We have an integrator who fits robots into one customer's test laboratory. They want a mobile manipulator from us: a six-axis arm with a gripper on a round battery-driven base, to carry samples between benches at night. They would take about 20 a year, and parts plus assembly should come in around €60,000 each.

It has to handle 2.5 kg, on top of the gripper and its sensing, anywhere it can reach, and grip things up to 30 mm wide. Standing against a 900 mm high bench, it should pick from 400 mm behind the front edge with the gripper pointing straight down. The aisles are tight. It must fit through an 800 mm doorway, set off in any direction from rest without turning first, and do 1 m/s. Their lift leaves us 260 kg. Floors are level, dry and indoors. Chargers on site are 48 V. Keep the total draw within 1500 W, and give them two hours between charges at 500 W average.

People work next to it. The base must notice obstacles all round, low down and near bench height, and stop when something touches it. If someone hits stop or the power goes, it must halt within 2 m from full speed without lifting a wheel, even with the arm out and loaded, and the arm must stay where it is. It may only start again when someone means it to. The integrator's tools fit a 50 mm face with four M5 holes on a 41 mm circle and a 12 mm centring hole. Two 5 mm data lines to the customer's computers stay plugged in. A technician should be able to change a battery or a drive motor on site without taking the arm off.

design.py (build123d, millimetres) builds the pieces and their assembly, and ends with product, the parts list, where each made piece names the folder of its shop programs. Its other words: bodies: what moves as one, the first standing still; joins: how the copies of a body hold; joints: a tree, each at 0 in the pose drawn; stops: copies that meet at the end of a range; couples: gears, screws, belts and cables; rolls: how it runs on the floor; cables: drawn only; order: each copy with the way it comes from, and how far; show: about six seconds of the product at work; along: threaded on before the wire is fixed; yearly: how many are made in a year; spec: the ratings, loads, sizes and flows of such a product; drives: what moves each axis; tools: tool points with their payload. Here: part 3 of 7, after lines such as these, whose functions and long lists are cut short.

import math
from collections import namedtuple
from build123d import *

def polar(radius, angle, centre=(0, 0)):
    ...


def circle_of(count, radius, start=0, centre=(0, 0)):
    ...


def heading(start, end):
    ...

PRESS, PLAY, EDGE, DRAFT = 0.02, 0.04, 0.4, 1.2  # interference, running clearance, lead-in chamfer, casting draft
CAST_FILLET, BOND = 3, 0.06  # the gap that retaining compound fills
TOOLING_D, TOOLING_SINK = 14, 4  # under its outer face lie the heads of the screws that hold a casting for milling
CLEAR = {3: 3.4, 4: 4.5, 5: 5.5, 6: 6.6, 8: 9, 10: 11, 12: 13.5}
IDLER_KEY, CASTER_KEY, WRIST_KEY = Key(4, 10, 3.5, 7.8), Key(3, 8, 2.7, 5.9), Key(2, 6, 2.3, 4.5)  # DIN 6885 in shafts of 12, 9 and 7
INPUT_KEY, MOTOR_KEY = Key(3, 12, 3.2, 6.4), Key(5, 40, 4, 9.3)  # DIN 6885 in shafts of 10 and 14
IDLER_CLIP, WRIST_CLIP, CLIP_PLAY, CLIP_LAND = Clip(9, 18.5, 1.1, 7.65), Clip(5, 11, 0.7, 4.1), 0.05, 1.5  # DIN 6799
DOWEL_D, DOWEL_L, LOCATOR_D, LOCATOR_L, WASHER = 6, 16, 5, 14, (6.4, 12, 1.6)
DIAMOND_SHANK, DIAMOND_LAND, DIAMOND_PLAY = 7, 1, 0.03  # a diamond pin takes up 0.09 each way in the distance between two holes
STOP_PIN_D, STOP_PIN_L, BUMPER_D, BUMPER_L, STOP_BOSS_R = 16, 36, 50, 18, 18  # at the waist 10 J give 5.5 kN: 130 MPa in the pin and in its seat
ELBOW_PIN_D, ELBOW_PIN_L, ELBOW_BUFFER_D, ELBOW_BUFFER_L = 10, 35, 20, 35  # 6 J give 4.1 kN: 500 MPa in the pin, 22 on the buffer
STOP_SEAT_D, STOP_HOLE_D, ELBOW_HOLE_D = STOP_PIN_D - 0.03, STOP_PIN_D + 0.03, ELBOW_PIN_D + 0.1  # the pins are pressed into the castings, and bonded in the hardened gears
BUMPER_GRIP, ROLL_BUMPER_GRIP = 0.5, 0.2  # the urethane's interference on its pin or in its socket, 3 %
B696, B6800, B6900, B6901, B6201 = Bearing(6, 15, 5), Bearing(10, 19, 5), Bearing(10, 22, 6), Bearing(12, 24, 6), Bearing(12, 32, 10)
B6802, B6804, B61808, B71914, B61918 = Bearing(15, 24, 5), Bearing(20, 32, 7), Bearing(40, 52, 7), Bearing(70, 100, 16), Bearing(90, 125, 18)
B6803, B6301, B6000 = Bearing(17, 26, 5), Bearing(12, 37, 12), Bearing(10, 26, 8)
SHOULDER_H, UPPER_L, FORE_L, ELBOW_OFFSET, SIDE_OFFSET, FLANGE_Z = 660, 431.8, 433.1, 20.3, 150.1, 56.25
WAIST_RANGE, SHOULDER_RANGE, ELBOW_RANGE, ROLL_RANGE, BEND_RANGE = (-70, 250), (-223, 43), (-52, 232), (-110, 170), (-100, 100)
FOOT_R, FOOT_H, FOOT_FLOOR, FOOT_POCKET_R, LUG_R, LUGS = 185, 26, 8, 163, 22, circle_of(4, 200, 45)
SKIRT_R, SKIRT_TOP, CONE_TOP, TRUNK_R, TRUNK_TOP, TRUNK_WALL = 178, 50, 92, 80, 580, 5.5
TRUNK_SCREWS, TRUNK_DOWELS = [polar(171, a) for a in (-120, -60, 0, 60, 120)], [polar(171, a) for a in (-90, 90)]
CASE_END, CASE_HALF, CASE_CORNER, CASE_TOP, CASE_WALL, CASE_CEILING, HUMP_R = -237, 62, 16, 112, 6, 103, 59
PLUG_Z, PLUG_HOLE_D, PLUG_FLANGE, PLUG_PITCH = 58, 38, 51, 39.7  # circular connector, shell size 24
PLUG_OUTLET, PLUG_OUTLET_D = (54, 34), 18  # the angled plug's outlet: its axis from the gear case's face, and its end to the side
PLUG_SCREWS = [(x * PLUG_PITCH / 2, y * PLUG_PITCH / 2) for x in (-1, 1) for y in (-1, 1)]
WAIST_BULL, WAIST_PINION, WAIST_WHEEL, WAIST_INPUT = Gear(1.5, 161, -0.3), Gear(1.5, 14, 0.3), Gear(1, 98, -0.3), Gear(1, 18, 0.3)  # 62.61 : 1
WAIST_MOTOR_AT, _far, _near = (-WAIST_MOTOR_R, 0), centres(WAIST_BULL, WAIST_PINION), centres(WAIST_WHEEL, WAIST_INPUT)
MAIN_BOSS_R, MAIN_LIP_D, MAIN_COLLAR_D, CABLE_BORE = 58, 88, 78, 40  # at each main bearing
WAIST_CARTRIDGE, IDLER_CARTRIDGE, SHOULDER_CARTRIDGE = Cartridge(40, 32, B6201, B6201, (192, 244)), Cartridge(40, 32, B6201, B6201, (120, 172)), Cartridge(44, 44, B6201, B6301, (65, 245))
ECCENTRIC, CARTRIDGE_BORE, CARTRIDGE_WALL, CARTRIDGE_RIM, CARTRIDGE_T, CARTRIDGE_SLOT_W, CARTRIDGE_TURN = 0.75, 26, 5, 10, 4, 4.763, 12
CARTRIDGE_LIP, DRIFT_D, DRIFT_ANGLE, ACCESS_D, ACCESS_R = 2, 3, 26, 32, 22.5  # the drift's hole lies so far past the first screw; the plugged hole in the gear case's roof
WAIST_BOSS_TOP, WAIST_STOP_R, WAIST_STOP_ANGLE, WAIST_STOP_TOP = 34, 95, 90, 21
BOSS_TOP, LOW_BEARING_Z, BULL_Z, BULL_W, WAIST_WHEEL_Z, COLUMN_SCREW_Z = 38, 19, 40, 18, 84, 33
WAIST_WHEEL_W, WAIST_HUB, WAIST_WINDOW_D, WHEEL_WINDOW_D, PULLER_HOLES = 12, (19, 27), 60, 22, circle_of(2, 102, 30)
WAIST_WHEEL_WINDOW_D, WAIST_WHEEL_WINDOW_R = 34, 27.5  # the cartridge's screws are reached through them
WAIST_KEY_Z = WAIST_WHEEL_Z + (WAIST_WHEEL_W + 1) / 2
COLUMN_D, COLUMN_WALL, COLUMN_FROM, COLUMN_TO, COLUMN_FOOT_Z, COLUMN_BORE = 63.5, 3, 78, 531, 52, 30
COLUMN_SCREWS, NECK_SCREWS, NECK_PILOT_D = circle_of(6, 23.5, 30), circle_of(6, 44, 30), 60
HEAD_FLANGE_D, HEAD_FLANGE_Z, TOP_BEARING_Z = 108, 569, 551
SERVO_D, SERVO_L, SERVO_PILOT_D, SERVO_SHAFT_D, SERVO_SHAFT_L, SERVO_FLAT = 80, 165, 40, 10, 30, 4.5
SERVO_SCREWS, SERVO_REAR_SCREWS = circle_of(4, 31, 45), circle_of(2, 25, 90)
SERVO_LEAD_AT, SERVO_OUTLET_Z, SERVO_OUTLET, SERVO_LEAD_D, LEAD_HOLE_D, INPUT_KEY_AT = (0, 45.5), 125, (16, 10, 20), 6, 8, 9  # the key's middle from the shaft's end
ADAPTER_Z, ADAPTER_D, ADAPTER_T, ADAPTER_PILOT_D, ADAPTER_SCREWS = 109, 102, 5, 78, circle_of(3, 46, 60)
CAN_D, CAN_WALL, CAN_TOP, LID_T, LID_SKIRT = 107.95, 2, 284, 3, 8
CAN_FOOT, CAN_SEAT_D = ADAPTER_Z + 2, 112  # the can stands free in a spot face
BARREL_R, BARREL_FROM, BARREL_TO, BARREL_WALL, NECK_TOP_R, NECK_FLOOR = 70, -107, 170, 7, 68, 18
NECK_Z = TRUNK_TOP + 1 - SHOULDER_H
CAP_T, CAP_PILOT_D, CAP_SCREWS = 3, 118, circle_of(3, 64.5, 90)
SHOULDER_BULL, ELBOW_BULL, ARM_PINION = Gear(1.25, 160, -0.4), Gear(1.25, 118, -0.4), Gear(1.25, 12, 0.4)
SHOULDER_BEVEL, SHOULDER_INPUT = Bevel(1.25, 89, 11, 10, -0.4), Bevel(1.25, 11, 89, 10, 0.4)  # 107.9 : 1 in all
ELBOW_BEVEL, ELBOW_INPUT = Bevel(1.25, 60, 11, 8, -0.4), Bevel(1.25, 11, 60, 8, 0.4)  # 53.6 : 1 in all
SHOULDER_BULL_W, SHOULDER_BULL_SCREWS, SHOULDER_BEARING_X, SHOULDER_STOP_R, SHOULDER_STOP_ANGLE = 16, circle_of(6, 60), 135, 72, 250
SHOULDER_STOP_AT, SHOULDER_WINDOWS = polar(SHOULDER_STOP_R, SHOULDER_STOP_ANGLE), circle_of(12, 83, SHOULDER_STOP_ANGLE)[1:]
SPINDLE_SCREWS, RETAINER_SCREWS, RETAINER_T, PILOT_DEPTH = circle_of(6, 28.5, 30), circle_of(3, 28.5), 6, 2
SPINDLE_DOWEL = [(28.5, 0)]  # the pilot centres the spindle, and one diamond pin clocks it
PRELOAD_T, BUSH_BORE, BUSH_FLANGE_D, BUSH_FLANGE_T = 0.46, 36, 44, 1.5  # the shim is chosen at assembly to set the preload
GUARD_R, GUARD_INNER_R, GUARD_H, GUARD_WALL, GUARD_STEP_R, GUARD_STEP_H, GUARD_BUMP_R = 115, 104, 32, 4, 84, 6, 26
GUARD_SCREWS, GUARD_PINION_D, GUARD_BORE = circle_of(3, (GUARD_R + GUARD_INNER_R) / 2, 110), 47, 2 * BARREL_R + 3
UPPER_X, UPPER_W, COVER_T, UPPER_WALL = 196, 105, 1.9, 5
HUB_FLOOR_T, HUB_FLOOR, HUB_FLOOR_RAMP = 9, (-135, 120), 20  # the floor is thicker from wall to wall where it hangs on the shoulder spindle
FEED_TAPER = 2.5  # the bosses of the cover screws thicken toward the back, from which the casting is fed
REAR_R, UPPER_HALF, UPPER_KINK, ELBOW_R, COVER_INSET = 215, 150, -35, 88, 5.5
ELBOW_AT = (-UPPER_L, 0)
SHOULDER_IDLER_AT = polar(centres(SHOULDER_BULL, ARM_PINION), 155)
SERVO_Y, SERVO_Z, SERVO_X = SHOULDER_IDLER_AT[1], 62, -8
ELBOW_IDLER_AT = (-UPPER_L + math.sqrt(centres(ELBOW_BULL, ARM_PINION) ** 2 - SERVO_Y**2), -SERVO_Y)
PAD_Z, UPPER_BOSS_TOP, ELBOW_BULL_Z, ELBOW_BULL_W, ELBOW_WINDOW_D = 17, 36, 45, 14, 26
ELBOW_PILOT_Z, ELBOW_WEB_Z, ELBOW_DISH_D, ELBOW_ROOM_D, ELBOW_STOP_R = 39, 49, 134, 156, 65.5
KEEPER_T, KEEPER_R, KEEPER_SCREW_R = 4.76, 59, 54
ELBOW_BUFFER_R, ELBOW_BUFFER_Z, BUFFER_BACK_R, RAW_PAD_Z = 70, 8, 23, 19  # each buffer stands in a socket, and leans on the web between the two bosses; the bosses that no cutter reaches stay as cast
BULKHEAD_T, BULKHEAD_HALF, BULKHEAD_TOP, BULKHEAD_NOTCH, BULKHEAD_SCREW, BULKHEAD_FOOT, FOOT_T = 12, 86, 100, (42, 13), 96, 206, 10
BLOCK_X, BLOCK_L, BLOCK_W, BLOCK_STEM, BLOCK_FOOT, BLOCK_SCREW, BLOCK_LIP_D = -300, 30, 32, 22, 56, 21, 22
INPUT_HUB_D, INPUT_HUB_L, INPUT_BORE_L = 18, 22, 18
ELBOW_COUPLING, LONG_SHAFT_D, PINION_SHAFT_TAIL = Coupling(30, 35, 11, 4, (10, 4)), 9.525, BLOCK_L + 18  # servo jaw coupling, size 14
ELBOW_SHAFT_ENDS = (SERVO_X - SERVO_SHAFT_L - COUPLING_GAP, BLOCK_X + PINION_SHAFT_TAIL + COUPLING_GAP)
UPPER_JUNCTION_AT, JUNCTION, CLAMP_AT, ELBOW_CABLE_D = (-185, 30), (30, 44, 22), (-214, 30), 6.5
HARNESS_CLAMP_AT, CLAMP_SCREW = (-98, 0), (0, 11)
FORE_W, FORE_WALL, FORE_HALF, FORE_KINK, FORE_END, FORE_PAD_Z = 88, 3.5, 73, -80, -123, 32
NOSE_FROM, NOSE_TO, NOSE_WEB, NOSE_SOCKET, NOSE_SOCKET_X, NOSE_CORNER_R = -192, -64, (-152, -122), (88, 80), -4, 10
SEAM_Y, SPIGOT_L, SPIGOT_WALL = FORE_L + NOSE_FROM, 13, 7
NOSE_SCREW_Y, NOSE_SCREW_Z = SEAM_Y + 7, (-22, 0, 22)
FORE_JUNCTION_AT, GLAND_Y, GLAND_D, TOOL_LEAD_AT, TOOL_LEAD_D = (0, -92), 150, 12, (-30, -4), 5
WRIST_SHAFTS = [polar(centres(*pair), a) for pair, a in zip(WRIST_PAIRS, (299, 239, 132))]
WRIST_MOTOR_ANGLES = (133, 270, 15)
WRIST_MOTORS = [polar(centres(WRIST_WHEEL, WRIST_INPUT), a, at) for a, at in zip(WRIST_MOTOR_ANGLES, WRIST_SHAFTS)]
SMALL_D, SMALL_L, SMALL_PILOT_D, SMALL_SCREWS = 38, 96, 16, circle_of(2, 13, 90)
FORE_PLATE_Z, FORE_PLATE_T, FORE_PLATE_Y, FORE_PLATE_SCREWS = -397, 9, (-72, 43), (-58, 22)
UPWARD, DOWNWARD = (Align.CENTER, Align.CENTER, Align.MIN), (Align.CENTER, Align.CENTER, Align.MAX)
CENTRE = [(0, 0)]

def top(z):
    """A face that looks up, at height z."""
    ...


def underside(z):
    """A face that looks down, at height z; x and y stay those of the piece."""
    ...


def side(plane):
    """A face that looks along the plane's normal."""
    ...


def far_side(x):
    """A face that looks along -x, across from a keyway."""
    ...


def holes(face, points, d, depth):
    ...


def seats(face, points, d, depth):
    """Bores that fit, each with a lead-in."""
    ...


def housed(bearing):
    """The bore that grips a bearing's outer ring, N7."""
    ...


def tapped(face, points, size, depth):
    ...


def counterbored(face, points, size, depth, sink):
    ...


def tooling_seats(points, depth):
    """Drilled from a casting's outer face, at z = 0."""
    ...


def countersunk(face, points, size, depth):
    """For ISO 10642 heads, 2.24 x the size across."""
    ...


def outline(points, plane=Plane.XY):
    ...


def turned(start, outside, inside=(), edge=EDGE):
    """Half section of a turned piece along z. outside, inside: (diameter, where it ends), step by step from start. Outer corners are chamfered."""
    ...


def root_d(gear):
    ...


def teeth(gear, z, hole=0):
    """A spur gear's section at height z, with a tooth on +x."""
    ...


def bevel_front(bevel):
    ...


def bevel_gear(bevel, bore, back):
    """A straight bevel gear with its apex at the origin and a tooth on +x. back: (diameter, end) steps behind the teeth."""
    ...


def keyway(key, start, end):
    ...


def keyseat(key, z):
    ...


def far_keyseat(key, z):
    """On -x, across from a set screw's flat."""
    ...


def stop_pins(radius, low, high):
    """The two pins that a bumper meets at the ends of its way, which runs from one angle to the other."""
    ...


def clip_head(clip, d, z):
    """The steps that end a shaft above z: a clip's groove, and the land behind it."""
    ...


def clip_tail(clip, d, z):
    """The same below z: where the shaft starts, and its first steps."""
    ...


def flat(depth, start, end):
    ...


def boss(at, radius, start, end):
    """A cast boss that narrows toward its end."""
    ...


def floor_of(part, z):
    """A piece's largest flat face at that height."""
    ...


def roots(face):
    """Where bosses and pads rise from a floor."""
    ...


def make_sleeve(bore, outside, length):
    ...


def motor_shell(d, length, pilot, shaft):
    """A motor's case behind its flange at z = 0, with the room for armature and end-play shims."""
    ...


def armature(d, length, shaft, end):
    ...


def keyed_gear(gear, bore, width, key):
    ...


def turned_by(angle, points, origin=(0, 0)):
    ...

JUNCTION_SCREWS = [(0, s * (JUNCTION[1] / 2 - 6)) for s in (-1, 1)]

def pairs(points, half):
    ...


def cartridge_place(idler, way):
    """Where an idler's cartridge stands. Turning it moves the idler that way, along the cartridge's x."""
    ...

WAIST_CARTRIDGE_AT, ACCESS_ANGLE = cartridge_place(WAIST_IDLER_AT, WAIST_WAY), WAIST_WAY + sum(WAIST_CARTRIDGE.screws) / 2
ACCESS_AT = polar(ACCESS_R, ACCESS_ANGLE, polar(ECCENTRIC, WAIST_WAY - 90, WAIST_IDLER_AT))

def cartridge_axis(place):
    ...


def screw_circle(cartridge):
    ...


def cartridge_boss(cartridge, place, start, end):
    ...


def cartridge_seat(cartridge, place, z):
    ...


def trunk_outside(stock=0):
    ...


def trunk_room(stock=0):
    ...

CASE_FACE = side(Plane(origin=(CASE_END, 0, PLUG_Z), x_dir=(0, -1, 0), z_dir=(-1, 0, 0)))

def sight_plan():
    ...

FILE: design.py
def make_trunk():
    with BuildPart() as part:
        add(trunk_outside())
        chamfer(floor_of(part, TRUNK_TOP).edges(), EDGE)
        add(trunk_room(), mode=Mode.SUBTRACT)
        holes(top(TRUNK_TOP), CENTRE, HEAD_FLANGE_D + 4, TRUNK_TOP - TOP_BEARING_Z - B71914.width)
        seats(top(TOP_BEARING_Z + B71914.width), CENTRE, housed(B71914), B71914.width)
        tapped(underside(FOOT_H), TRUNK_SCREWS, 6, 14)
        seats(underside(FOOT_H), TRUNK_DOWELS, DOWEL_D, 9)
        holes(underside(ADAPTER_Z), [WAIST_MOTOR_AT], CAN_SEAT_D, 6)
        holes(top(ADAPTER_Z), turned_by(0, [SERVO_LEAD_AT], WAIST_MOTOR_AT), LEAD_HOLE_D, 12)
        extrude(sight_plan(), HUMP_R - 20, mode=Mode.SUBTRACT)
        holes(top(ADAPTER_Z), [WAIST_MOTOR_AT], ADAPTER_PILOT_D, 12)
        holes(top(ADAPTER_Z), turned_by(0, ADAPTER_SCREWS, WAIST_MOTOR_AT), 4, 12)
        holes(top(CASE_TOP), [ACCESS_AT], ACCESS_D, 16)
        holes(CASE_FACE, CENTRE, PLUG_HOLE_D, CASE_WALL + 1)
        holes(CASE_FACE, PLUG_SCREWS, 4, CASE_WALL + 1)
    return part.part


COLUMN_SPIGOT_D, COLUMN_SPIGOT_L, COLUMN_SEAT_D = COLUMN_D - 2 * COLUMN_WALL - 0.3, 16, 60
COLUMN_PILOT_D, COLUMN_PILOT_TOP = COLUMN_SEAT_D - 0.15, BULL_Z + BULL_W + 2


def make_column():
    return make_sleeve(COLUMN_D - 2 * COLUMN_WALL, COLUMN_D, COLUMN_TO - COLUMN_FROM)


def column_foot_section(stock=0):
    end = COLUMN_FROM + COLUMN_SPIGOT_L
    return turned(COLUMN_FOOT_Z - stock, [(COLUMN_PILOT_D + 2 * stock, COLUMN_PILOT_TOP), (COLUMN_D, COLUMN_FROM), (COLUMN_SPIGOT_D, end)], [(COLUMN_BORE, end)])


def make_column_foot():
    with BuildPart() as part:
        revolve(column_foot_section(), Axis.Z)
        tapped(underside(COLUMN_FOOT_Z), COLUMN_SCREWS, 6, 13)
    return part.part


def make_column_head():
    with BuildPart() as part:
        face, seat = TRUNK_TOP + 1, TOP_BEARING_Z + B71914.width
        outside = [(COLUMN_SPIGOT_D, COLUMN_TO), (COLUMN_D, TOP_BEARING_Z), (B71914.bore, seat), (MAIN_COLLAR_D - 2, HEAD_FLANGE_Z), (HEAD_FLANGE_D, face), (NECK_PILOT_D - PLAY, face + 5)]
        revolve(turned(COLUMN_TO - COLUMN_SPIGOT_L, outside, [(CABLE_BORE + 4, face + 5)]), Axis.Z)
        counterbored(underside(HEAD_FLANGE_Z), NECK_SCREWS, 6, face - HEAD_FLANGE_Z, 6.5)
    return part.part


def make_waist_bull_gear():
    with BuildPart() as part:
        start, end = LOW_BEARING_Z + PRELOAD_T, BULL_Z + BULL_W
        revolve(turned(start, [(B71914.bore, BOSS_TOP), (MAIN_COLLAR_D, end)], [(COLUMN_BORE, COLUMN_FOOT_Z), (COLUMN_SEAT_D, end)]), Axis.Z)
        extrude(teeth(WAIST_BULL, BULL_Z, MAIN_COLLAR_D - 4), BULL_W, dir=(0, 0, 1))
        holes(top(end), circle_of(6, 78), WAIST_WINDOW_D, BULL_W)
        holes(top(end), PULLER_HOLES, CLEAR[6], BULL_W)
        seats(underside(BULL_Z), [polar(WAIST_STOP_R, WAIST_STOP_ANGLE)], STOP_HOLE_D, BULL_W)
        counterbored(underside(start), COLUMN_SCREWS, 6, COLUMN_FOOT_Z - start, COLUMN_SCREW_Z - start)
        tapped(underside(start), RETAINER_SCREWS, 5, 12)
    return part.part

def make_waist_idler():
    with BuildPart() as part:
        end = WAIST_WHEEL_Z + WAIST_WHEEL_W + 1
        revolve(turned(WAIST_BOSS_TOP - WAIST_CARTRIDGE.length, [(B6201.bore, WAIST_BOSS_TOP), (17, WAIST_WHEEL_Z), (B6201.bore + PRESS, end)]), Axis.Z)
        extrude(teeth(WAIST_PINION, BULL_Z - 0.5), BULL_W + 2, dir=(0, 0, 1))
        keyseat(IDLER_KEY, WAIST_KEY_Z)
    return part.part


def make_waist_wheel():
    with BuildPart() as part:
        add(keyed_gear(WAIST_WHEEL, B6201.bore, WAIST_WHEEL_W, IDLER_KEY))
        holes(top(WAIST_WHEEL_W), circle_of(3, WAIST_WHEEL_WINDOW_R, ACCESS_ANGLE - WAIST_IDLER_TURN), WAIST_WHEEL_WINDOW_D, WAIST_WHEEL_W)
    return part.part


def make_waist_pinion():
    with BuildPart() as part:
        revolve(turned(0, [(root_d(WAIST_INPUT) - 0.3, WAIST_HUB[0]), (INPUT_HUB_D, WAIST_HUB[1])], [(SERVO_SHAFT_D, WAIST_HUB[1])]), Axis.Z)
        extrude(teeth(WAIST_INPUT, 0, SERVO_SHAFT_D + 2), WAIST_WHEEL_W, dir=(0, 0, 1))
        keyway(INPUT_KEY, 0, WAIST_HUB[1])
        holes(far_side(INPUT_HUB_D / 2), [(0, sum(WAIST_HUB) / 2)], 4, INPUT_HUB_D / 2)
    return part.part


WAIST_SERVO_Z = ADAPTER_Z + ADAPTER_T


def make_motor_adapter():
    with BuildPart() as part:
        revolve(turned(CASE_CEILING, [(ADAPTER_PILOT_D - PLAY, ADAPTER_Z), (ADAPTER_D, WAIST_SERVO_Z)], [(SERVO_PILOT_D, WAIST_SERVO_Z)]), Axis.Z)
        holes(top(WAIST_SERVO_Z), SERVO_SCREWS, CLEAR[5], WAIST_SERVO_Z - CASE_CEILING)
        holes(top(WAIST_SERVO_Z), ADAPTER_SCREWS, CLEAR[4], ADAPTER_T)
        holes(top(WAIST_SERVO_Z), [SERVO_LEAD_AT], LEAD_HOLE_D, ADAPTER_T)
    return part.part


def make_lead_grommet():
    """It lines the hole for the motor's lead, through the adapter and the roof of the gear case."""
    with BuildPart() as part:
        revolve(turned(CASE_CEILING - WAIST_SERVO_Z, [(LEAD_HOLE_D, 0), (LEAD_HOLE_D + 2, 1.5)], [(SERVO_LEAD_D, 1.5)], 0.2), Axis.Z)
    return part.part


def make_motor_can():
    return make_sleeve(CAN_D - 2 * CAN_WALL, CAN_D, CAN_TOP - LID_T - CAN_FOOT)


def make_can_lid():
    with BuildPart() as part:
        seat, skirt = WAIST_SERVO_Z + SERVO_L, CAN_D - 2 * CAN_WALL - 0.2
        revolve(turned(CAN_TOP - LID_T - LID_SKIRT, [(skirt, CAN_TOP - LID_T), (CAN_D, CAN_TOP)], [(SERVO_D + 14, seat), (0, CAN_TOP)], 1), Axis.Z)
        countersunk(top(CAN_TOP), SERVO_REAR_SCREWS, 4, CAN_TOP - seat)
    return part.part


def make_servo():
    """Behind the motor come its brake, encoder and potentiometer; their lead leaves an outlet on the side, toward the flange."""
    with BuildPart() as part:
        motor_shell(SERVO_D, SERVO_L, SERVO_PILOT_D, SERVO_SHAFT_D)
        with Locations((0, 0, 105), (0, 0, 138)):
            add(make_sleeve(SERVO_D - 2, SERVO_D + 2, 1.5), mode=Mode.SUBTRACT)
        with Locations((0, SERVO_LEAD_AT[1] - 1.5, SERVO_OUTLET_Z)):
            Box(SERVO_OUTLET[0], SERVO_OUTLET[1] + 2, SERVO_OUTLET[2], align=UPWARD)
        tapped(underside(0), SERVO_SCREWS, 5, 12)
        tapped(top(SERVO_L), SERVO_REAR_SCREWS, 4, 10)
    return part.part


def make_servo_rotor():
    with BuildPart() as part:
        armature(SERVO_D, SERVO_L, SERVO_SHAFT_D - PLAY / 2, -SERVO_SHAFT_L)
        flat(SERVO_FLAT, -SERVO_SHAFT_L, -4)
        far_keyseat(INPUT_KEY, INPUT_KEY_AT - SERVO_SHAFT_L)
    return part.part


def make_receptacle():
    with BuildPart() as part:
        Box(PLUG_FLANGE, PLUG_FLANGE, 4, align=UPWARD)
        fillet(part.edges().filter_by(Axis.Z), 4)
        revolve(turned(-10, [(PLUG_HOLE_D - 1, 2), (40, 26)], [(0, 12), (34, 26)]), Axis.Z)
        holes(top(4), PLUG_SCREWS, CLEAR[4], 4)
    return part.part


def make_arm_plug():
    """Its outlet turns aside, toward the cable's grommet in the deck, so that plug and cable stay inside the drum."""
    with BuildPart() as part:
        revolve(turned(12, [(34, 26), (44, 44), (PLUG_OUTLET_D + 6, PLUG_OUTLET[0] + PLUG_OUTLET_D / 2 + 2)], edge=1.5), Axis.Z)
        with Locations(Pos(0, 0, PLUG_OUTLET[0]) * Rot(0, -90, 0)):
            Cylinder(PLUG_OUTLET_D / 2, PLUG_OUTLET[1], align=UPWARD)
    return part.part


# ======== Shoulder


def shoulder_outside(stock=0):
    with BuildPart() as part:
        with BuildSketch(Plane.YZ.offset(BARREL_FROM - stock)):
            Circle(BARREL_R)
        extrude(amount=BARREL_TO - BARREL_FROM + 2 * stock)
        revolve(outline([(0, NECK_Z - stock), (TRUNK_R, NECK_Z - stock), (TRUNK_R, NECK_Z + 4), (NECK_TOP_R, 0), (0, 0)], Plane.XZ), Axis.Z)
        fillet(part.edges().filter_by(GeomType.BSPLINE), 4)
    return part.part


def shoulder_room(stock=0):
    inner, mouth, lip, floor = BARREL_R - BARREL_WALL, CAP_PILOT_D / 2 - stock, MAIN_LIP_D / 2 - stock, NECK_Z + NECK_FLOOR
    barrel = [(BARREL_FROM - 30, 0), (BARREL_FROM - 30, mouth), (BARREL_FROM + 18 - 2.5 * stock, mouth), (BARREL_FROM + 28, inner), (SHOULDER_BEARING_X - 32, inner), (SHOULDER_BEARING_X - 12, MAIN_LIP_D / 2 + 4), (SHOULDER_BEARING_X - 7 + 1.25 * stock, lip), (BARREL_TO + 30, lip), (BARREL_TO + 30, 0)]
    neck = [(0, NECK_Z - 30), (NECK_PILOT_D / 2 - stock, NECK_Z - 30), (NECK_PILOT_D / 2 - stock, floor + 1), (TRUNK_R - 16, floor), (TRUNK_R - 12, floor + 5), (NECK_TOP_R - 8, -4), (0, -4)]
    with BuildPart() as part:
        revolve(outline(barrel, Plane.XZ), Axis.X)
        revolve(outline(neck, Plane.XZ), Axis.Z)
    return part.part


BARREL_LEFT = Plane(origin=(BARREL_FROM, 0, 0), x_dir=(0, -1, 0), z_dir=(-1, 0, 0))


def make_shoulder():
    with BuildPart() as part:
        add(shoulder_outside())
        chamfer([edge for end in part.faces().filter_by(GeomType.PLANE) if len(end.edges()) == 1 for edge in end.edges()], EDGE)
        add(shoulder_room(), mode=Mode.SUBTRACT)
        right = side(Plane.YZ.offset(BARREL_TO))
        seats(right, CENTRE, housed(B71914), BARREL_TO - SHOULDER_BEARING_X)
        tapped(right, SHOULDER_BULL_SCREWS, 6, 13)
        tapped(side(BARREL_LEFT), CAP_SCREWS, 4, 9)
        tapped(underside(NECK_Z), NECK_SCREWS, 6, 12)
    return part.part


def make_shoulder_cap():
    with BuildPart() as part:
        revolve(turned(-4, [(CAP_PILOT_D - 0.2, 0), (2 * BARREL_R, CAP_T)], [(CAP_PILOT_D - 8, -0.1), (0, CAP_T)], 0.8), Axis.Z)
        countersunk(top(CAP_T), CAP_SCREWS, 4, CAP_T)
    return part.part


def make_shoulder_bull_gear():
    with BuildPart() as part:
        start, end = SHOULDER_BEARING_X + 2 * B71914.width, BARREL_TO + SHOULDER_BULL_W
        revolve(turned(start, [(B71914.outside - PLAY, end)]), Axis.Z)
        extrude(teeth(SHOULDER_BULL, BARREL_TO, MAIN_LIP_D + 4), SHOULDER_BULL_W, dir=(0, 0, 1))
        holes(top(end), CENTRE, MAIN_LIP_D, end - start)
        holes(top(end), SHOULDER_WINDOWS, WHEEL_WINDOW_D, SHOULDER_BULL_W)
        seats(top(end), [SHOULDER_STOP_AT], STOP_HOLE_D, SHOULDER_BULL_W)
        counterbored(top(end), SHOULDER_BULL_SCREWS, 6, SHOULDER_BULL_W, 6.5)
    return part.part


def make_shoulder_spindle():
    with BuildPart() as part:
        start, end = SHOULDER_BEARING_X + PRELOAD_T, UPPER_X + PILOT_DEPTH
        revolve(turned(start, [(B71914.bore, SHOULDER_BEARING_X + 2 * B71914.width), (MAIN_COLLAR_D - PLAY, end)], [(CABLE_BORE, end)]), Axis.Z)
        tapped(top(end), SPINDLE_SCREWS, 6, 17)
        seats(top(end), SPINDLE_DOWEL, DOWEL_D, DIAMOND_SHANK)
        tapped(underside(start), RETAINER_SCREWS, 5, 12)
    return part.part


def make_bearing_retainer():
    with BuildPart() as part:
        revolve(turned(0, [(MAIN_COLLAR_D, RETAINER_T)], [(CABLE_BORE, RETAINER_T - BUSH_FLANGE_T), (BUSH_FLANGE_D, RETAINER_T)]), Axis.Z)
        countersunk(underside(0), RETAINER_SCREWS, 5, RETAINER_T)
    return part.part


def make_cable_bush():
    with BuildPart() as part:
        revolve(turned(0, [(CABLE_BORE - 0.2, RETAINER_T - BUSH_FLANGE_T), (BUSH_FLANGE_D - 0.2, RETAINER_T)], [(BUSH_BORE, RETAINER_T)]), Axis.Z)
    return part.part


def make_preload_shim():
    with BuildPart() as part:
        add(make_sleeve(BUSH_FLANGE_D + 1, B71914.bore - 1, PRELOAD_T))
        holes(top(PRELOAD_T), SPINDLE_SCREWS, CLEAR[6], PRELOAD_T)
    return part.part


def make_gear_guard():
    with BuildPart() as part:
        Cylinder(GUARD_R, GUARD_H, align=DOWNWARD)
        with Locations(SHOULDER_IDLER_AT):
            Cylinder(GUARD_BUMP_R, GUARD_H, align=DOWNWARD)
        fillet(part.edges().filter_by(Axis.Z).filter_by(lambda e: e.center().X < 0), 10)
        with Locations((0, 0, -GUARD_H)):
            Cylinder(GUARD_STEP_R, GUARD_STEP_H, align=DOWNWARD)
        holes(top(0), CENTRE, 2 * GUARD_INNER_R, GUARD_H - GUARD_WALL)
        holes(top(0), [SHOULDER_IDLER_AT], GUARD_PINION_D, GUARD_H - GUARD_WALL)
        seats(underside(-GUARD_H - GUARD_STEP_H), CENTRE, GUARD_BORE, GUARD_H + GUARD_STEP_H)
        chamfer([edge for z in (-GUARD_H, -GUARD_H - GUARD_STEP_H) for edge in floor_of(part, z).outer_wire().edges()], EDGE)
        holes(top(0), GUARD_SCREWS, CLEAR[4], GUARD_H)
    return part.part


# ======== Upper arm


REAR_CORNER = math.sqrt(REAR_R**2 - UPPER_HALF**2)
TAPER_START = (UPPER_KINK, UPPER_HALF)
TAPER_NORMAL = heading(ELBOW_AT, TAPER_START) + math.degrees(math.acos(ELBOW_R / math.dist(ELBOW_AT, TAPER_START)))
TAPER_END = polar(ELBOW_R, TAPER_NORMAL, ELBOW_AT)
_upper_half = [polar(REAR_R - COVER_INSET, 30), (90, UPPER_HALF - COVER_INSET), (-20, UPPER_HALF - COVER_INSET), polar(ELBOW_R - COVER_INSET, 145, ELBOW_AT)]
_upper_half += [polar(-COVER_INSET, TAPER_NORMAL, [a + (b - a) * k / 4 for a, b in zip(TAPER_START, TAPER_END)]) for k in (1, 2, 3.5)]
UPPER_COVER_SCREWS = [(REAR_R - COVER_INSET, 0)] + [(x, s * y) for x, y in _upper_half for s in (-1, 1)]
BLOCK_SCREWS = [(BLOCK_X + BLOCK_L / 2, -SERVO_Y + s * BLOCK_SCREW) for s in (-1, 1)]
BULKHEAD_SCREWS = [(SERVO_X - BULKHEAD_T / 2, s * BULKHEAD_SCREW) for s in (-1, 1)]
IDLER_WAY = heading(ELBOW_AT, ELBOW_IDLER_AT)
KEEPER_SCREWS = [polar(KEEPER_SCREW_R, IDLER_WAY + a, ELBOW_AT) for a in range(50, 311, 65)]
SHOULDER_CARTRIDGE_AT, ELBOW_CARTRIDGE_AT = cartridge_place(SHOULDER_IDLER_AT, 0), cartridge_place(ELBOW_IDLER_AT, 180)
SHOULDER_STOPS = stop_pins(SHOULDER_STOP_R, *(SHOULDER_STOP_ANGLE - a for a in SHOULDER_RANGE[::-1]))
ELBOW_STOP_AT = polar(ELBOW_STOP_R, IDLER_WAY + 180 - sum(ELBOW_RANGE) / 2)
_touch = math.degrees(math.acos((ELBOW_STOP_R**2 + ELBOW_BUFFER_R**2 - (ELBOW_PIN_D + ELBOW_BUFFER_D + BUMPER_GRIP) ** 2 / 4) / (2 * ELBOW_STOP_R * ELBOW_BUFFER_R)))
ELBOW_BUFFERS = [polar(ELBOW_BUFFER_R, IDLER_WAY + s * (180 - (ELBOW_RANGE[1] - ELBOW_RANGE[0]) / 2 - _touch), ELBOW_AT) for s in (1, -1)]
HARNESS_CLAMP_HOLE = turned_by(180, [CLAMP_SCREW], HARNESS_CLAMP_AT)
BULKHEAD_PINS = [(SERVO_X - BULKHEAD_T / 2, s * 70) for s in (-1, 1)]
BLOCK_PINS = [(x + s * 9, y) for s, (x, y) in zip((-1, 1), BLOCK_SCREWS)]
UPPER_TOOLING = [(SERVO_X - BULKHEAD_T / 2, s * 56) for s in (-1, 1)] + [polar(MAIN_BOSS_R + 8, 45, ELBOW_AT)]


def upper_plan(inset, z):
    with BuildSketch(Plane.XY.offset(z)) as sketch:
        with BuildLine():
            ThreePointArc((REAR_CORNER, -UPPER_HALF), (REAR_R, 0), (REAR_CORNER, UPPER_HALF))
            for s in (-1, 1):
                Polyline(*[(x, s * y) for x, y in ((REAR_CORNER, UPPER_HALF), TAPER_START, TAPER_END)])
            ThreePointArc(TAPER_END, (-UPPER_L - ELBOW_R, 0), (TAPER_END[0], -TAPER_END[1]))
        make_face()
        fillet(sketch.vertices().filter_by(lambda v: v.X > UPPER_KINK - 1), 16)
        if inset:
            offset(amount=-inset)
    return sketch.sketch


def hub_floor():
    """The upper arm's thick floor round the shoulder spindle, with a ramp at each end."""
    front, rear = HUB_FLOOR
    section = [(front - HUB_FLOOR_RAMP, UPPER_WALL), (rear + HUB_FLOOR_RAMP, UPPER_WALL), (rear, HUB_FLOOR_T), (front, HUB_FLOOR_T)]
    with BuildPart() as part:
        extrude(outline(section, Plane.XZ), UPPER_HALF, both=True)
    return part.part


def tray_room(plan, depth, screws, rim, taper=DRAFT, raised=None):
    """The hollow of a link's frame, less the bosses for its cover screws and a raised part of its floor. It opens at z = rim; depth has the sign of the way in; taper is the bosses'."""
    with BuildPart() as part:
        extrude(plan, depth, taper=DRAFT)
        if raised:
            add(raised, mode=Mode.SUBTRACT)
        walls = part.faces().filter_by(lambda face: abs(face.normal_at().Z) < 0.5)
        fillet(walls.edges().filter_by(lambda edge: (edge.center().Z - rim) / depth > 0.9), CAST_FILLET)
        with Locations(*[Pos(*at, rim) * Rot(180 * (depth < 0), 0, 0) for at in screws]):
            Cone(COVER_INSET, COVER_INSET + (abs(depth) + 1) * math.tan(math.radians(taper)), abs(depth) + 1, align=UPWARD, mode=Mode.SUBTRACT)
    return part.part


def pad(at, size, start, end):
    with BuildSketch(Plane.XY.offset(start)) as sketch:
        with Locations(at):
            RectangleRounded(*size, 5)
    extrude(sketch.sketch, end - start, taper=2)


def upper_outside(stock=0, back=0):
    """stock and back: what is milled off the casting's rim and off its back."""
    return extrude(upper_plan(0, UPPER_W + stock), -UPPER_W - stock - back, taper=DRAFT, mode=Mode.PRIVATE)


def upper_casting(stock=0, back=0):
    with BuildPart() as part:
        add(upper_outside(stock, back))
        add(tray_room(upper_plan(UPPER_WALL, UPPER_W + stock), UPPER_WALL - UPPER_W - stock, UPPER_COVER_SCREWS, UPPER_W + stock, FEED_TAPER, hub_floor()), mode=Mode.SUBTRACT)
        boss(ELBOW_AT, MAIN_BOSS_R, UPPER_WALL, UPPER_BOSS_TOP + stock)
        cartridge_boss(SHOULDER_CARTRIDGE, SHOULDER_CARTRIDGE_AT, UPPER_WALL, UPPER_BOSS_TOP + stock)
        cartridge_boss(IDLER_CARTRIDGE, ELBOW_CARTRIDGE_AT, UPPER_WALL, UPPER_BOSS_TOP + stock)
        boss(polar(MAIN_BOSS_R, IDLER_WAY, ELBOW_AT), BUFFER_BACK_R, UPPER_WALL, UPPER_BOSS_TOP + stock)
        for at, height in zip(SHOULDER_STOPS, (PAD_Z + stock, RAW_PAD_Z)):  # the first is faced with the clamp's pad
            boss(at, STOP_BOSS_R, UPPER_WALL, height)
        for at in ELBOW_BUFFERS:
            boss(at, ELBOW_BUFFER_D / 2 + 4, UPPER_WALL, RAW_PAD_Z)
        boss((HARNESS_CLAMP_AT[0] + 2, -CLAMP_SCREW[1] / 2), 14, UPPER_WALL, PAD_Z + stock)
        boss(UPPER_TOOLING[-1], TOOLING_D / 2 + 3, UPPER_WALL, PAD_Z - 5)
        boss((0, 0), MAIN_COLLAR_D / 2 + 5, UPPER_WALL, PAD_Z + stock)
        pad((SERVO_X - BULKHEAD_T / 2, 0), (BULKHEAD_T + 4, BULKHEAD_FOOT + 2), UPPER_WALL, PAD_Z + stock)
        pad((BLOCK_X + BLOCK_L / 2, -SERVO_Y), (BLOCK_L, BLOCK_FOOT + 4), UPPER_WALL, PAD_Z + stock)
        for at in GUARD_SCREWS:
            boss(at, 6, UPPER_WALL, PAD_Z - 2)
        pad((UPPER_JUNCTION_AT[0] - 11, UPPER_JUNCTION_AT[1]), (JUNCTION[0] + 22, JUNCTION[1]), UPPER_WALL, PAD_Z + stock)
        for floor in (UPPER_WALL, HUB_FLOOR_T):
            fillet(roots(floor_of(part, floor)), CAST_FILLET - 0.5)
        if stock:
            with Locations((*ELBOW_AT, -back)):
                Cone(MAIN_LIP_D / 2 - stock - 1.5, MAIN_LIP_D / 2 - stock, UPPER_BOSS_TOP + stock + back, align=UPWARD, mode=Mode.SUBTRACT)
    return part.part


def make_upper_arm():
    with BuildPart() as part:
        add(upper_casting())
        chamfer(floor_of(part, 0).outer_wire().edges(), EDGE)
        inside, outside = top(UPPER_BOSS_TOP), underside(0)
        seats(inside, [ELBOW_AT], housed(B71914), 2 * B71914.width)
        holes(inside, [ELBOW_AT], MAIN_LIP_D, UPPER_BOSS_TOP)
        holes(top(UPPER_W), [ELBOW_AT], ELBOW_ROOM_D, UPPER_W - UPPER_BOSS_TOP - 1)
        cartridge_seat(SHOULDER_CARTRIDGE, SHOULDER_CARTRIDGE_AT, UPPER_BOSS_TOP)
        cartridge_seat(IDLER_CARTRIDGE, ELBOW_CARTRIDGE_AT, UPPER_BOSS_TOP)
        seats(outside, SHOULDER_STOPS, STOP_SEAT_D, RAW_PAD_Z)
        holes(inside, ELBOW_BUFFERS, ELBOW_BUFFER_D, UPPER_BOSS_TOP - ELBOW_BUFFER_Z)
        seats(top(PAD_Z), BULKHEAD_PINS + BLOCK_PINS, LOCATOR_D, LOCATOR_L / 2 + 1)
        seats(underside(PILOT_DEPTH), SPINDLE_DOWEL, DOWEL_D, PAD_Z - PILOT_DEPTH)
        seats(outside, CENTRE, MAIN_COLLAR_D, PILOT_DEPTH)
        holes(outside, CENTRE, CABLE_BORE, PAD_Z)
        holes(outside, SPINDLE_SCREWS, CLEAR[6], PAD_Z)
        holes(top(PAD_Z), SPINDLE_SCREWS, WASHER[1] + 1, WASHER[2])
        tooling_seats(UPPER_TOOLING, PAD_Z)
        tapped(inside, KEEPER_SCREWS, 4, 9)
        tapped(outside, GUARD_SCREWS, 4, 9.5)
        tapped(top(PAD_Z), BLOCK_SCREWS + BULKHEAD_SCREWS, 5, 11.5)
        tapped(top(PAD_Z), turned_by(0, JUNCTION_SCREWS, UPPER_JUNCTION_AT) + turned_by(0, [CLAMP_SCREW], CLAMP_AT) + HARNESS_CLAMP_HOLE, 3, 9.5)
        tapped(top(UPPER_W), UPPER_COVER_SCREWS, 4, 10)
    return part.part


def make_bearing_keeper():
    """It holds the outer rings of the elbow's bearings in their seat."""
    with BuildPart() as part:
        with BuildSketch():
            with Locations(ELBOW_AT):
                Circle(KEEPER_R)
            with Locations(*cartridge_axis(ELBOW_CARTRIDGE_AT)):
                Circle(IDLER_CARTRIDGE.d / 2 + CARTRIDGE_LIP + 2, mode=Mode.SUBTRACT)
        extrude(amount=KEEPER_T, dir=(0, 0, 1))
        holes(top(KEEPER_T), [ELBOW_AT], MAIN_LIP_D, KEEPER_T)
        holes(top(KEEPER_T), KEEPER_SCREWS, CLEAR[4], KEEPER_T)
    return part.part


def make_upper_arm_cover():
    with BuildPart() as part:
        extrude(upper_plan(0, 0), COVER_T, dir=(0, 0, 1))
        chamfer(floor_of(part, COVER_T).edges(), EDGE)
        holes(top(COVER_T), UPPER_COVER_SCREWS, CLEAR[4], COVER_T)
    return part.part


SERVO_SEATS = [(s * SERVO_Y, SERVO_Z) for s in (1, -1)]
BULKHEAD_MOTOR_SCREWS = [p for at in SERVO_SEATS for p in turned_by(0, SERVO_SCREWS, at)]


def make_motor_bulkhead():
    with BuildPart() as part:
        with BuildSketch() as sketch:
            with Locations((0, PAD_Z)):
                Rectangle(2 * BULKHEAD_HALF, BULKHEAD_TOP - PAD_Z, align=(Align.CENTER, Align.MIN))
                Rectangle(BULKHEAD_FOOT, FOOT_T, align=(Align.CENTER, Align.MIN))
                RectangleRounded(BULKHEAD_NOTCH[0], 2 * BULKHEAD_NOTCH[1], 5.5, mode=Mode.SUBTRACT)
            fillet(sketch.vertices().group_by(Axis.Y)[-1], 20)
            fillet(sketch.vertices().filter_by(lambda v: abs(abs(v.X) - BULKHEAD_HALF) + abs(v.Y - PAD_Z - FOOT_T) < 0.1), 5)
        extrude(amount=-BULKHEAD_T)
        seats(top(0), SERVO_SEATS, SERVO_PILOT_D, BULKHEAD_T)
        holes(top(0), BULKHEAD_MOTOR_SCREWS, CLEAR[5], BULKHEAD_T)
        holes(side(Plane.XZ.offset(-PAD_Z)), [(y, -BULKHEAD_T / 2) for _, y in BULKHEAD_SCREWS], CLEAR[5], FOOT_T)
        holes(side(Plane.XZ.offset(-PAD_Z)), [(y, -BULKHEAD_T / 2) for _, y in BULKHEAD_PINS], LOCATOR_D, LOCATOR_L / 2 + 1)
    return part.part


SHOULDER_KEY_Z, ELBOW_KEY_Z, RUN_OUT = 45, 78, 7
SHOULDER_CLIP_Z, ELBOW_CLIP_Z = SERVO_Z - bevel_front(SHOULDER_BEVEL), (UPPER_BOSS_TOP - IDLER_CARTRIDGE.length, ELBOW_KEY_Z + 8)
SHOULDER_PINION_Z = (BARREL_TO - UPPER_X - 1, UPPER_BOSS_TOP - SHOULDER_CARTRIDGE.length)


def make_shoulder_idler():
    """Its outer bearing stands against the teeth."""
    with BuildPart() as part:
        start, end = SHOULDER_PINION_Z
        steps = [(root_d(ARM_PINION) - 0.3, end), (B6201.bore + PRESS / 2, SHOULDER_CLIP_Z)]
        revolve(turned(start, steps + clip_head(IDLER_CLIP, B6201.bore, SHOULDER_CLIP_Z)), Axis.Z)
        extrude(teeth(ARM_PINION, start), end - start, dir=(0, 0, 1))
        keyseat(IDLER_KEY, SHOULDER_KEY_Z)
    return part.part


def make_elbow_idler():
    with BuildPart() as part:
        steps = [(B6201.bore, UPPER_BOSS_TOP), (15, ELBOW_BULL_Z - RUN_OUT - 0.5), (root_d(ARM_PINION) - 0.3, SERVO_Z + bevel_front(ELBOW_BEVEL)), (B6201.bore + PRESS, ELBOW_CLIP_Z[1])]
        start, tail = clip_tail(IDLER_CLIP, B6201.bore, ELBOW_CLIP_Z[0])
        revolve(turned(start, tail + steps + clip_head(IDLER_CLIP, B6201.bore, ELBOW_CLIP_Z[1])), Axis.Z)
        extrude(teeth(ARM_PINION, ELBOW_BULL_Z - 0.5), ELBOW_BULL_W + 1, dir=(0, 0, 1))
        keyseat(IDLER_KEY, ELBOW_KEY_Z)
    return part.part


def keyed_bevel(bevel, back):
    with BuildPart() as part:
        add(bevel_gear(bevel, B6201.bore, back))
        keyway(IDLER_KEY, 0, back[-1][1])
    return part.part


def make_shoulder_bevel():
    """A driver reaches the cartridge's screws through its windows."""
    with BuildPart() as part:
        add(keyed_bevel(SHOULDER_BEVEL, [(104, 14), (26, SERVO_Z - UPPER_BOSS_TOP - CARTRIDGE_T - 1), (18, SERVO_Z - UPPER_BOSS_TOP)]))
        holes(top(14), circle_of(4, screw_circle(SHOULDER_CARTRIDGE), SHOULDER_IDLER_TURN - SHOULDER_CARTRIDGE.screws[0] - DRIFT_ANGLE / 2), WHEEL_WINDOW_D, 14)
    return part.part


def make_elbow_bevel():
    """A key and a drift reach the cartridge through its slots."""
    with BuildPart() as part:
        add(keyed_bevel(ELBOW_BEVEL, [(68, 14), (28, ELBOW_CLIP_Z[1] - SERVO_Z)]))
        first, last = (180 + a - ELBOW_IDLER_TURN for a in IDLER_CARTRIDGE.screws)
        with BuildSketch():
            for a in (0, 120, 240):
                SlotArc(Edge.make_circle(screw_circle(IDLER_CARTRIDGE) - 0.5, start_angle=first + a, end_angle=last + a), 8)
        extrude(amount=14, dir=(0, 0, 1), mode=Mode.SUBTRACT)
    return part.part


def input_screw(bevel):
    return bevel.module * bevel.mate / 2 + INPUT_HUB_L - 8


def input_bevel(bevel):
    with BuildPart() as part:
        pitch = bevel.module * bevel.mate / 2
        add(bevel_gear(bevel, 0, [(10.5, pitch + 1.2), (INPUT_HUB_D, pitch + INPUT_HUB_L)]))
        holes(top(pitch + INPUT_HUB_L), CENTRE, SERVO_SHAFT_D, INPUT_BORE_L + 0.5)
        with Locations((-INPUT_KEY.top / 2, 0, pitch + INPUT_HUB_L)):
            Box(INPUT_KEY.top, INPUT_KEY.width, INPUT_BORE_L - 1, align=DOWNWARD, mode=Mode.SUBTRACT)
        holes(side(Plane.YZ.offset(INPUT_HUB_D / 2)), [(0, input_screw(bevel))], 4, INPUT_HUB_D / 2)
    return part.part


BLOCK_PIN_HOLES = [(-SERVO_Y - y, BLOCK_X + BLOCK_L - x) for x, y in BLOCK_PINS]
PINION_SHAFT_END = ELBOW_IDLER_AT[0] + ELBOW_BEVEL.module * ELBOW_BEVEL.count / 2 + INPUT_HUB_L - INPUT_BORE_L - BLOCK_X

def make_pinion_block():
    with BuildPart() as part:
        with BuildSketch() as sketch:
            with Locations((0, PAD_Z)):
                Rectangle(BLOCK_FOOT, FOOT_T, align=(Align.CENTER, Align.MIN))
                Rectangle(BLOCK_STEM, SERVO_Z - PAD_Z, align=(Align.CENTER, Align.MIN))
            with Locations((0, SERVO_Z)):
                Circle(BLOCK_W / 2)
            fillet(sketch.vertices().filter_by(lambda v: PAD_Z < v.Y < SERVO_Z and abs(abs(v.X) - BLOCK_STEM / 2) < 0.1), 5)
        extrude(amount=BLOCK_L)
        seats(top(BLOCK_L), [(0, SERVO_Z)], housed(B6000), BLOCK_L - 3)
        holes(top(BLOCK_L), [(0, SERVO_Z)], BLOCK_LIP_D, BLOCK_L)
        holes(side(Plane.XZ.offset(-PAD_Z)), [(s * BLOCK_SCREW, BLOCK_L / 2) for s in (-1, 1)], CLEAR[5], FOOT_T)
        holes(side(Plane.XZ.offset(-PAD_Z)), BLOCK_PIN_HOLES, LOCATOR_D, FOOT_T)
    return part.part


def make_pinion_shaft():
    with BuildPart() as part:
        revolve(turned(PINION_SHAFT_END, [(B6000.bore, B6000.width), (12.5, BLOCK_L - 3 - B6000.width), (B6000.bore, PINION_SHAFT_TAIL)]), Axis.Z)
        flat(SERVO_FLAT, PINION_SHAFT_END, PINION_SHAFT_END + INPUT_BORE_L - 2)
        far_keyseat(INPUT_KEY, PINION_SHAFT_END + INPUT_KEY_AT)
    return part.part


def make_elbow_shaft():
    with BuildPart() as part:
        revolve(turned(0, [(LONG_SHAFT_D, ELBOW_SHAFT_ENDS[0] - ELBOW_SHAFT_ENDS[1])]), Axis.Z)
    return part.part


FORE_FACE = SIDE_OFFSET + FORE_W / 2 - UPPER_X


def make_elbow_spindle():
    with BuildPart() as part:
        start, end = FORE_FACE - PILOT_DEPTH, ELBOW_PILOT_Z - PRELOAD_T
        revolve(turned(start, [(MAIN_COLLAR_D - PLAY, UPPER_BOSS_TOP - 2 * B71914.width), (B71914.bore, end)], [(CABLE_BORE, end)]), Axis.Z)
        holes(top(end), SPINDLE_SCREWS, CLEAR[6], end - start)
    return part.part


def elbow_dish():
    """It leaves a boss in the rim for the stop pin."""
    with BuildSketch(Plane.XY.offset(ELBOW_WEB_Z)) as sketch:
        Circle(ELBOW_DISH_D / 2)
        with Locations(ELBOW_STOP_AT):
            Circle(ELBOW_PIN_D, mode=Mode.SUBTRACT)
        fillet(sketch.vertices().filter_by(lambda v: abs(math.hypot(v.X, v.Y) - ELBOW_DISH_D / 2) < 0.01 and math.dist((v.X, v.Y), ELBOW_STOP_AT) < ELBOW_PIN_D + 0.1), 10)
    return sketch.sketch


def elbow_gear_blank():
    end, tip = ELBOW_BULL_Z + ELBOW_BULL_W, root_d(ELBOW_BULL) + 4.5 * ELBOW_BULL.module
    inside = [(B71914.bore + PLAY, ELBOW_PILOT_Z), (CABLE_BORE, end)]
    return turned(UPPER_BOSS_TOP, [(MAIN_COLLAR_D, ELBOW_BULL_Z), (tip, end)], inside, 0.3)


def make_elbow_bull_gear():
    with BuildPart() as part:
        end = ELBOW_BULL_Z + ELBOW_BULL_W
        revolve(turned(UPPER_BOSS_TOP, [(MAIN_COLLAR_D, end)], [(B71914.bore + PLAY, ELBOW_PILOT_Z), (CABLE_BORE, end)]), Axis.Z)
        extrude(teeth(ELBOW_BULL, ELBOW_BULL_Z, MAIN_COLLAR_D - 4), ELBOW_BULL_W, dir=(0, 0, 1))
        extrude(elbow_dish(), end - ELBOW_WEB_Z, dir=(0, 0, 1), mode=Mode.SUBTRACT)
        holes(top(end), SPINDLE_SCREWS, CLEAR[6], end - UPPER_BOSS_TOP)
        holes(top(end), circle_of(10, 53, heading((0, 0), ELBOW_STOP_AT))[1:], ELBOW_WINDOW_D, ELBOW_BULL_W)
        seats(top(end), [ELBOW_STOP_AT], ELBOW_HOLE_D, ELBOW_BULL_W)
    return part.part


def make_bore_grommet(bore, cable):
    with BuildPart() as part:
        revolve(turned(-8, [(bore, 0), (bore + 4, 2)], [(bore - 8, -3), (cable, 2)]), Axis.Z)
    return part.part


def make_cable_clamp(cable, height):
    with BuildPart() as part:
        Box(10, cable + 4.5, height + cable / 2 + 2.25, align=UPWARD)
        with Locations((0, CLAMP_SCREW[1] / 2, 0)):
            Box(10, CLAMP_SCREW[1] + 10, 4, align=UPWARD)
        holes(side(Plane.YZ.offset(5)), [(0, height)], cable, 10)
        holes(top(4), [CLAMP_SCREW], CLEAR[3], 4)
    return part.part


def make_junction():
    """A keyed multi-way connector block."""
    with BuildPart() as part:
        Box(JUNCTION[0], JUNCTION[1], 4, align=UPWARD)
        Box(JUNCTION[0], JUNCTION[1] - 20, JUNCTION[2], align=UPWARD)
        holes(top(4), JUNCTION_SCREWS, CLEAR[3], 4)
    return part.part


# ======== Forearm


def fore_edge(way, y):
    """x of the forearm's edge at height y: toward the shoulder (1) or away from it (-1)."""
    low, high = way * FORE_HALF, ELBOW_OFFSET + way * FORE_W / 2
    return low + (high - low) * (y - FORE_KINK) / (FORE_L + NOSE_TO - FORE_KINK)


FORE_RIM, FORE_TIP = COVER_T - FORE_W / 2, SEAM_Y + SPIGOT_L + 2
FORE_COVER_SCREWS = [(0, FORE_END + COVER_INSET)] + [(fore_edge(s, y) - s * COVER_INSET, y) for y in (-72, 85, 195) for s in (-1, 1)]
SOCKET_X = ELBOW_OFFSET + NOSE_SOCKET_X
FORE_PLATE_HOLES = [(ELBOW_OFFSET + y, FORE_L + FORE_PLATE_Z + FORE_PLATE_T / 2) for y in FORE_PLATE_SCREWS]


def fore_plan(inset, z, end, neck=False):
    """With neck, the walls thicken toward the end, where they become the tongues that carry the nose."""
    def flank(s):
        if not neck:
            return [(fore_edge(s, end) - s * inset, end)]
        x = SOCKET_X + s * (NOSE_SOCKET[0] / 2 - SPIGOT_WALL)
        return [(fore_edge(s, SEAM_Y - 34) - s * inset, SEAM_Y - 34), (x, SEAM_Y - 6), (x, end)]

    with BuildSketch(Plane.XY.offset(z)) as sketch:
        with BuildLine():
            corners = [(s * (FORE_HALF - inset), FORE_KINK + inset / 2) for s in (-1, 1)]
            ThreePointArc(corners[0], (0, FORE_END + inset), corners[1])
            Polyline(corners[1], *flank(1), *flank(-1)[::-1], corners[0])
        make_face()
        fillet(sketch.vertices().filter_by(lambda v: v.Y < end - 1), 14 - inset)
    return sketch.sketch


def fore_outside(stock=0):
    return extrude(fore_plan(0, FORE_RIM - stock, FORE_TIP + stock), FORE_W / 2 - FORE_RIM + 2 * stock, taper=DRAFT, mode=Mode.PRIVATE)


def fore_casting(stock=0):
    rim, floor, end = FORE_RIM - stock, FORE_W / 2 - FORE_WALL, FORE_TIP + stock
    with BuildPart() as part:
        add(fore_outside(stock))
        add(tray_room(fore_plan(FORE_WALL, rim, end + 20, True), floor - rim, FORE_COVER_SCREWS, rim), mode=Mode.SUBTRACT)
        boss((0, 0), MAIN_COLLAR_D / 2 + 4, floor, FORE_PAD_Z - stock)
        pad((3, FORE_PLATE_HOLES[0][1] - 9), (94, FORE_PLATE_T + 20), floor, FORE_PAD_Z - stock)
        pad(FORE_JUNCTION_AT, JUNCTION[1::-1], floor, FORE_PAD_Z - stock)
        fillet(roots(floor_of(part, floor)), CAST_FILLET - 0.5)
    return part.part


def spigot_plan():
    with BuildSketch(Plane(origin=(SOCKET_X, SEAM_Y, 0), x_dir=(1, 0, 0), z_dir=(0, 1, 0))) as sketch:
        RectangleRounded(NOSE_SOCKET[0] - 0.1, NOSE_SOCKET[1] - 0.1, NOSE_CORNER_R)
    return sketch.sketch


def socket_plan(z):
    with BuildSketch(Plane.XY.offset(z)) as sketch:
        with Locations((0, NOSE_SOCKET_X)):
            RectangleRounded(NOSE_SOCKET[1], NOSE_SOCKET[0], NOSE_CORNER_R)
    return sketch.sketch


def fore_flank(way, y):
    return side(Plane(origin=(fore_edge(way, y), y, 0), x_dir=(0, 0, 1), z_dir=(way, 0, 0)))


def make_forearm():
    with BuildPart() as part:
        add(fore_casting())
        split(bisect_by=Plane.XZ.offset(-SEAM_Y))
        chamfer(floor_of(part, FORE_W / 2).outer_wire().edges(), EDGE)
        add(extrude(spigot_plan(), SPIGOT_L, mode=Mode.PRIVATE) & fore_casting())
        outside, thick = top(FORE_W / 2), FORE_W / 2 - FORE_PAD_Z
        seats(outside, CENTRE, MAIN_COLLAR_D, PILOT_DEPTH)
        holes(outside, CENTRE, CABLE_BORE, thick)
        holes(outside, SPINDLE_SCREWS, 6, thick)
        countersunk(outside, FORE_PLATE_HOLES, 4, thick)
        tapped(underside(FORE_PAD_Z), turned_by(90, JUNCTION_SCREWS, FORE_JUNCTION_AT), 3, 7.5)
        tapped(underside(FORE_RIM), FORE_COVER_SCREWS, 4, 10)
        for way in (-1, 1):
            holes(fore_flank(way, NOSE_SCREW_Y), pairs(CENTRE, NOSE_SCREW_Z[-1]) + CENTRE, 4, 24)
        holes(fore_flank(1, GLAND_Y), CENTRE, GLAND_D, 12)
    return part.part


def make_forearm_cover():
    with BuildPart() as part:
        extrude(fore_plan(0, 0, SEAM_Y - 0.3), COVER_T, dir=(0, 0, 1))
        chamfer(floor_of(part, 0).edges(), EDGE)
        holes(top(COVER_T), FORE_COVER_SCREWS, CLEAR[4], COVER_T)
    return part.part


WRIST_MOTOR_SCREWS = [p for a, at in zip(WRIST_MOTOR_ANGLES, WRIST_MOTORS) for p in turned_by(a, SMALL_SCREWS, at)]


def make_motor_plate():
    with BuildPart() as part:
        with BuildSketch():
            with Locations((FORE_RIM + 1, FORE_PLATE_Y[0])):
                RectangleRounded(FORE_PAD_Z - FORE_RIM - 1, FORE_PLATE_Y[1] - FORE_PLATE_Y[0], 4, align=(Align.MIN, Align.MIN))
        extrude(amount=FORE_PLATE_T)
        above = top(FORE_PLATE_T)
        holes(above, WRIST_MOTORS, SMALL_PILOT_D, FORE_PLATE_T)
        seats(above, WRIST_SHAFTS, housed(B696), B696.width)
        holes(above, WRIST_SHAFTS, 11, FORE_PLATE_T)
        holes(above, [TOOL_LEAD_AT], GLAND_D, FORE_PLATE_T)
        countersunk(above, WRIST_MOTOR_SCREWS, 3, FORE_PLATE_T)
        tapped(side(Plane.YZ.offset(FORE_PAD_Z)), [(y, FORE_PLATE_T / 2) for y in FORE_PLATE_SCREWS], 4, 10)
    return part.part


def make_wrist_motor():
    with BuildPart() as part:
        motor_shell(SMALL_D, SMALL_L, SMALL_PILOT_D, 6)
        tapped(underside(0), SMALL_SCREWS, 3, 7)
    return part.part
